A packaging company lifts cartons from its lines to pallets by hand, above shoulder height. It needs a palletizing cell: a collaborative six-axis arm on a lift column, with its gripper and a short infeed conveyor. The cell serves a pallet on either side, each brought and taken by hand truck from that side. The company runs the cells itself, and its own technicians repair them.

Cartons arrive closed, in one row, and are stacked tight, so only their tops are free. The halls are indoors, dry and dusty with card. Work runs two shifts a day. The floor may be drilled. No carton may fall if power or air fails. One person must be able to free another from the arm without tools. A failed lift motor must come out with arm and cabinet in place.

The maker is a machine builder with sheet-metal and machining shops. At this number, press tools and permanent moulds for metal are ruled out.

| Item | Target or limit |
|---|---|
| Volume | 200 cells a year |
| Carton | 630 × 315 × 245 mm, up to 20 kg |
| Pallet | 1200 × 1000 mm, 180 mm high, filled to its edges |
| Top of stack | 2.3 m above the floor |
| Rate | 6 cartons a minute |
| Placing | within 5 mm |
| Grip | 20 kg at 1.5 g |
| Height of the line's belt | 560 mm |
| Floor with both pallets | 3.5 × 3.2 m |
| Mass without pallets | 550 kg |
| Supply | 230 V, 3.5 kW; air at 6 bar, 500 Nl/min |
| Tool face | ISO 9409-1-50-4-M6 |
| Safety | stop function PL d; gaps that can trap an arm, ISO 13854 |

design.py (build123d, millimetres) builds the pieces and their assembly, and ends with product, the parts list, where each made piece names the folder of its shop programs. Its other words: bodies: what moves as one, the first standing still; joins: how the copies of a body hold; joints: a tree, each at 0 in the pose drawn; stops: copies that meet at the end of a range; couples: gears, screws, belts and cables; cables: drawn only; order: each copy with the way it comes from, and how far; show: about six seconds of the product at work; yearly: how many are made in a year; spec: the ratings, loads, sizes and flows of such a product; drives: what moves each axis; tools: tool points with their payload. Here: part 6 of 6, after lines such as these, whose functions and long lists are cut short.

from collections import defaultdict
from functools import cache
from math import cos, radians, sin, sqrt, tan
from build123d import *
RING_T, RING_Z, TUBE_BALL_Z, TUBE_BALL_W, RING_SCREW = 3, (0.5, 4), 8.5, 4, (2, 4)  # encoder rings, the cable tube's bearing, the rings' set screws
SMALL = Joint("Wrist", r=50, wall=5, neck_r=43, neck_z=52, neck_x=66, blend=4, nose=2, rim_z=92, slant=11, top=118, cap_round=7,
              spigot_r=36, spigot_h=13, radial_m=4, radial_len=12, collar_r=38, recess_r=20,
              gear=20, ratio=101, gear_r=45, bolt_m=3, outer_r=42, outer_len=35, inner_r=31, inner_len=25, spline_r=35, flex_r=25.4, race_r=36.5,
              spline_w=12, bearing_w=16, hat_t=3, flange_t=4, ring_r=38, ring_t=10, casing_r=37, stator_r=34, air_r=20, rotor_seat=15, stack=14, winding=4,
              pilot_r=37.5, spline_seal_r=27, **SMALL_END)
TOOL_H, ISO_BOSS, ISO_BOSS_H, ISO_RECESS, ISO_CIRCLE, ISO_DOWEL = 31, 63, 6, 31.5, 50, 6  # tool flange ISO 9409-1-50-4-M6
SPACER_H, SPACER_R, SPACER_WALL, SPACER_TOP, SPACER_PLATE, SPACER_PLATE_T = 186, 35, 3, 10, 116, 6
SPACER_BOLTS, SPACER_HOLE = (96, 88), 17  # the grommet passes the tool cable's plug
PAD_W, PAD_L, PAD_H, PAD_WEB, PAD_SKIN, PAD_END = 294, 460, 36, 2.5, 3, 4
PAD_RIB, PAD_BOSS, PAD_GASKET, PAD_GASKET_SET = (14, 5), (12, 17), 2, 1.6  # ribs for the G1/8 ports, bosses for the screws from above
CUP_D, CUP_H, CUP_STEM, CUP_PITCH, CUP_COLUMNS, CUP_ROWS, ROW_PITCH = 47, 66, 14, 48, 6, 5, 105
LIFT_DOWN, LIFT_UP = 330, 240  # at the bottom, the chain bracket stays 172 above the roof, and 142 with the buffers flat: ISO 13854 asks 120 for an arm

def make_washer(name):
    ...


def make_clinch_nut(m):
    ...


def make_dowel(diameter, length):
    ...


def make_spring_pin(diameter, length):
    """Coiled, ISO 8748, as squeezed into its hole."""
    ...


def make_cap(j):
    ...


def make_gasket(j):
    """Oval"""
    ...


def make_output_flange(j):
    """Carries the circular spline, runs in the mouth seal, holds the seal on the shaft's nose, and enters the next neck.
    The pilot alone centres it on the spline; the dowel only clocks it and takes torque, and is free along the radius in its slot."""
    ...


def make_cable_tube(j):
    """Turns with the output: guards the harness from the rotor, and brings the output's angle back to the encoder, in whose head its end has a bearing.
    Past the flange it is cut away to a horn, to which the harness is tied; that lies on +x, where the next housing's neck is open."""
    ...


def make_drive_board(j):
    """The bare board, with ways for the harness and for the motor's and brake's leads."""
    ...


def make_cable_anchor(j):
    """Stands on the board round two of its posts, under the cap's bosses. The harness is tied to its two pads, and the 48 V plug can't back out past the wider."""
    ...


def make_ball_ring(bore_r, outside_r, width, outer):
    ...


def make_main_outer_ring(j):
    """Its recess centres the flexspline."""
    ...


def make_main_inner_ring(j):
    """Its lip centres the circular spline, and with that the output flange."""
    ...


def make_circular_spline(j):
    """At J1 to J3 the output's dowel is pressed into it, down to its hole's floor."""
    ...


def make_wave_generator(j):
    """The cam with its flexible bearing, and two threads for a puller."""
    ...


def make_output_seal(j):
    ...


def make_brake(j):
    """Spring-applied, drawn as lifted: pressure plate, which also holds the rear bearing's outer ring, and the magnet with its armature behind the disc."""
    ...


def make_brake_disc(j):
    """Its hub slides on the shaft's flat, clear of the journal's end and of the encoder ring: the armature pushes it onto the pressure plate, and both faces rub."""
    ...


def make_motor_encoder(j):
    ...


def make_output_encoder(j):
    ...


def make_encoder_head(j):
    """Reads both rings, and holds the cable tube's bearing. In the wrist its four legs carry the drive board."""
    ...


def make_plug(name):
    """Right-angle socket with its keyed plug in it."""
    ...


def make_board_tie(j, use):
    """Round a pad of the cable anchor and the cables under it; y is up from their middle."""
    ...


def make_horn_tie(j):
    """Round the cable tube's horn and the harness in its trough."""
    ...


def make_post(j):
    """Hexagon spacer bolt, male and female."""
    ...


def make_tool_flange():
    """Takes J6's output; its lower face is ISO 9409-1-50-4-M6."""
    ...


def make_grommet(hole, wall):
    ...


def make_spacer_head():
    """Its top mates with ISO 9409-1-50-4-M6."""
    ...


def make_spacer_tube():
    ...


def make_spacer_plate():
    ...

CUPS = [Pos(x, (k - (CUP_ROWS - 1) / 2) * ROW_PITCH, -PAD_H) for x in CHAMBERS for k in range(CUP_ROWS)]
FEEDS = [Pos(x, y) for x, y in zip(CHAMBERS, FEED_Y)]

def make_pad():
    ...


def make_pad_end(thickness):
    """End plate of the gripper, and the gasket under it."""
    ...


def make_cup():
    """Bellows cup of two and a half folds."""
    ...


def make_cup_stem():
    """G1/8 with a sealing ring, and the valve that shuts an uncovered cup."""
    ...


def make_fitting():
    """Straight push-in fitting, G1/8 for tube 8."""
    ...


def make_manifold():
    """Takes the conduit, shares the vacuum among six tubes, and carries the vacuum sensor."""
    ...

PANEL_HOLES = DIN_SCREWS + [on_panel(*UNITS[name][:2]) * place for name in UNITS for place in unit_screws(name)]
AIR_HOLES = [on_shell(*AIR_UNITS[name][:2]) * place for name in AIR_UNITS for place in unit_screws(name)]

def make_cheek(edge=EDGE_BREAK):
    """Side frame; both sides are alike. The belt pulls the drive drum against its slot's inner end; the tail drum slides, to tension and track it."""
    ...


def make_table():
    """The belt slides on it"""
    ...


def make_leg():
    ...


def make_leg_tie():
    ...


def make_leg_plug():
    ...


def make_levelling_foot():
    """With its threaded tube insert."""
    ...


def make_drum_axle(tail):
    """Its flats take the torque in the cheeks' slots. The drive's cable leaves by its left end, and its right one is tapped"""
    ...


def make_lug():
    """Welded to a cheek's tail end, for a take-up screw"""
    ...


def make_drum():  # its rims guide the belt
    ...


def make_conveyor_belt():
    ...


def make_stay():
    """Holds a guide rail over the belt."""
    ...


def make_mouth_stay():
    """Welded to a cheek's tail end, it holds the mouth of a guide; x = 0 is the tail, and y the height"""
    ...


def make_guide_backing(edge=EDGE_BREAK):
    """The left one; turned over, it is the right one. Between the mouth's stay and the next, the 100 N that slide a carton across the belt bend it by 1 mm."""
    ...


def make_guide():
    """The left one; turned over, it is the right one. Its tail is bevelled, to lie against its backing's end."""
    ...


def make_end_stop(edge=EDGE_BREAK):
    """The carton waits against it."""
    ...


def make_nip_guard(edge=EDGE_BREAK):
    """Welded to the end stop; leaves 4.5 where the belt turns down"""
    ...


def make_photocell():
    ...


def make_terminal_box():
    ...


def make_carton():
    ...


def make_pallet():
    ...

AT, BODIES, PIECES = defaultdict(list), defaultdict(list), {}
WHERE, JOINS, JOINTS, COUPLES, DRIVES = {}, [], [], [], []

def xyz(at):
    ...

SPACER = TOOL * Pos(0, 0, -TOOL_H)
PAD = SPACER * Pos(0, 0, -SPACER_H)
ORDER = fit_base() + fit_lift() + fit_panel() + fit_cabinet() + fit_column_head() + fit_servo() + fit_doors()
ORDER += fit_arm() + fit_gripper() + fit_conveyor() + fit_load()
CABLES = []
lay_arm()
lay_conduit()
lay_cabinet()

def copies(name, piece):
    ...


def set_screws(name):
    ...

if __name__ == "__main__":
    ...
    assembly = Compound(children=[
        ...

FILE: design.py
        *copies("Wrist circular spline", make_circular_spline(SMALL)),  # Wrist circular spline
        *copies("Wrist wave generator", make_wave_generator(SMALL)),  # Wrist wave generator
        *copies("Wrist output bearing outer ring", make_main_outer_ring(SMALL)),  # Wrist output bearing outer ring
        *copies("Wrist output bearing inner ring", make_main_inner_ring(SMALL)),  # Wrist output bearing inner ring
        *copies("Wrist output seal", make_output_seal(SMALL)),  # Wrist output seal
        *copies("Wrist output flange", make_output_flange(SMALL)),  # Wrist output flange
        *copies("Wrist cable tube", make_cable_tube(SMALL)),  # Wrist cable tube
        *copies("Wrist brake", make_brake(SMALL)),  # Wrist brake
        *copies("Wrist brake disc", make_brake_disc(SMALL)),  # Wrist brake disc
        *copies("Wrist motor encoder ring", make_motor_encoder(SMALL)),  # Wrist motor encoder ring
        *copies("Wrist output encoder ring", make_output_encoder(SMALL)),  # Wrist output encoder ring
        *copies("Wrist encoder head", make_encoder_head(SMALL)),  # Wrist encoder head
        *copies("Wrist tube bearing outer ring", make_ball_ring(SMALL.tube_r, SMALL.tube_R, TUBE_BALL_W, True)),  # Wrist tube bearing outer ring
        *copies("Wrist tube bearing inner ring", make_ball_ring(SMALL.tube_r, SMALL.tube_R, TUBE_BALL_W, False)),  # Wrist tube bearing inner ring
        *copies("Wrist drive board", make_drive_board(SMALL)),  # Wrist drive board
        *copies("Wrist board plug", make_plug("Wrist board plug")),  # Wrist board plug
        *copies("Wrist motor plug", make_plug("Wrist motor plug")),  # Wrist motor plug
        *copies("Wrist board post", make_post(SMALL)),  # Wrist board post
        *copies("Wrist cable anchor", make_cable_anchor(SMALL)),  # Wrist cable anchor
        *copies("Wrist core tie", make_board_tie(SMALL, "tube")),  # Wrist core tie
        *copies("Wrist signal tie", make_board_tie(SMALL, "tube signal")),  # Wrist signal tie
        *copies("Wrist horn tie", make_horn_tie(SMALL)),  # Wrist horn tie
        *copies("Wrist cap gasket", make_gasket(SMALL)),  # Wrist cap gasket
        *copies("Wrist cap", make_cap(SMALL)),  # Wrist cap
        *set_screws("Wrist gear screw"),  # Wrist gear screw
        *set_screws("Wrist output screw"),  # Wrist output screw
        *set_screws("Wrist brake screw"),  # Wrist brake screw
        *copies("Wrist sealing washer", make_washer("Wrist sealing washer")),  # Wrist sealing washer
        *set_screws("Wrist cap screw"),  # Wrist cap screw
        *copies("Wrist neck pin", make_spring_pin(SMALL.radial_m, SMALL.radial_len)),  # Wrist neck pin
        *set_screws("Wrist neck screw"),  # Wrist neck screw
        *copies("Tool flange", make_tool_flange()),  # Tool flange
        *copies("Spacer head", make_spacer_head()),  # Spacer head
        *copies("Spacer tube", make_spacer_tube()),  # Spacer tube
        *copies("Spacer plate", make_spacer_plate()),  # Spacer plate
        *copies("Tool dowel", make_dowel(ISO_DOWEL, 16)),  # Tool dowel
        *set_screws("Tool screw"),  # Tool screw
        *copies("Spacer grommet", make_grommet(SPACER_HOLE, SPACER_WALL + 1)),  # Spacer grommet
        *copies("Gripper body", make_pad()),  # Gripper body
        *copies("Gripper gasket", make_pad_end(PAD_GASKET)),  # Gripper gasket
        *copies("Gripper end plate", make_pad_end(PAD_END)),  # Gripper end plate
        *copies("Cup stem", make_cup_stem()),  # Cup stem
        *copies("Suction cup", make_cup()),  # Suction cup
        *copies("Push in fitting", make_fitting()),  # Push in fitting
        *copies("Vacuum manifold", make_manifold()),  # Vacuum manifold
        *set_screws("Gripper end screw"),  # Gripper end screw
        *set_screws("Gripper screw"),  # Gripper screw
        *copies("Conveyor table", make_table()),  # Conveyor table
        *copies("Conveyor cheek", make_cheek()),  # Conveyor cheek
        *copies("Conveyor leg", make_leg()),  # Conveyor leg
        *copies("Levelling foot", make_levelling_foot()),  # Levelling foot
        *copies("Drive drum axle", make_drum_axle(tail=False)),  # Drive drum axle
        *copies("Drive drum", make_drum()),  # Drive drum
        *copies("Tail drum axle", make_drum_axle(tail=True)),  # Tail drum axle
        *copies("Tail drum", make_drum()),  # Tail drum
        *copies("Conveyor belt", make_conveyor_belt()),  # Conveyor belt
        *copies("Guide stay", make_stay()),  # Guide stay
        *copies("Mouth stay", make_mouth_stay()),  # Mouth stay
        *copies("Guide backing", make_guide_backing()),  # Guide backing
        *copies("Side guide", make_guide()),  # Side guide
        *set_screws("Stay screw"),  # Stay screw
        *set_screws("Guide screw"),  # Guide screw
        *copies("End stop", make_end_stop()),  # End stop
        *copies("Photocell", make_photocell()),  # Photocell
        *copies("Leg tie", make_leg_tie()),  # Leg tie
        *copies("Terminal box", make_terminal_box()),  # Terminal box
        *copies("Nip guard", make_nip_guard()),  # Nip guard
        *copies("Take up lug", make_lug()),  # Take up lug
        *set_screws("Take up screw"),  # Take up screw
        *set_screws("Spare seat screw"),  # Spare seat screw
        *copies("Clinch nut M8", make_clinch_nut(8)),  # Clinch nut M8
        *copies("Leg plug", make_leg_plug()),  # Leg plug
        *copies("Clinch nut M6", make_clinch_nut(6)),  # Clinch nut M6
        *set_screws("Drum screw"),  # Drum screw
        *set_screws("Conveyor screw"),  # Conveyor screw
        *set_screws("Conveyor leg screw"),  # Conveyor leg screw
        *set_screws("Terminal box screw"),  # Terminal box screw
        *copies("Pallet", make_pallet()),  # Pallet
        *copies("Carton", make_carton()),  # Carton
    ])


product = {
    "name": "Cobot palletizer on a lift column",
    "yearly": 200,
    "pieces": PIECES,
    "bodies": dict(BODIES),
    "joins": JOINS,
    "joints": JOINTS,
    "couples": COUPLES,
    "drives": DRIVES,
    "stops": [{"joint": "lift", "at": -LIFT_DOWN, "between": ["Column-1", "Buffer-1"]},
              {"joint": "lift", "at": LIFT_UP, "between": ["Guide block-2", "Stop pad-2"]}],
    "tools": [{"on": "Tool flange-1", "at": xyz(SPACER), "payload_kg": 20}],
    "cables": CABLES,
    "order": ORDER,
    "show": [
        {"move": {"lift": LIFT_UP, "J2": 16, "J3": 19, "J4": -3, "J5": 6}, "seconds": 0.9},
        {"move": {"J1": 93.3, "J2": -39.3, "J3": -69.6, "J4": 30.3, "J5": 0, "J6": -93.3, "drive drum": 540}, "seconds": 1.4},
        {"move": {"lift": -LIFT_DOWN}, "seconds": 1.2},
        {"move": {"lift": LIFT_UP}, "seconds": 1.2},
        {"move": {"J1": 0, "J2": 16, "J3": 19, "J4": -3, "J6": 0}, "seconds": 1.4},
        {"move": {"lift": 0, "J2": 0, "J3": 0, "J4": 0}, "seconds": 0.9}],
    "spec": {
        "grams": 470000,
        "volts": 230,
        "watts": 3500,
        "flows": [  # from a cup through its chamber to the tube
            {"of": "air", "bar": -0.6, "in": xyz(PAD * CUPS[0] * Pos(0, 0, -CUP_H / 2)), "out": xyz(PAD * FEEDS[0]), "bore": 3.5}],
        "mates": [["Tool flange-1", "PCD 50"], ["Gripper body-1", "G1/8"]],
        "loads": [{"on": "Gripper body-1", "newtons": 300, "way": [0, 0, -1], "at": xyz(PAD * Pos(0, 0, -PAD_H))}]},  # 20 kg at 1.5 g
}
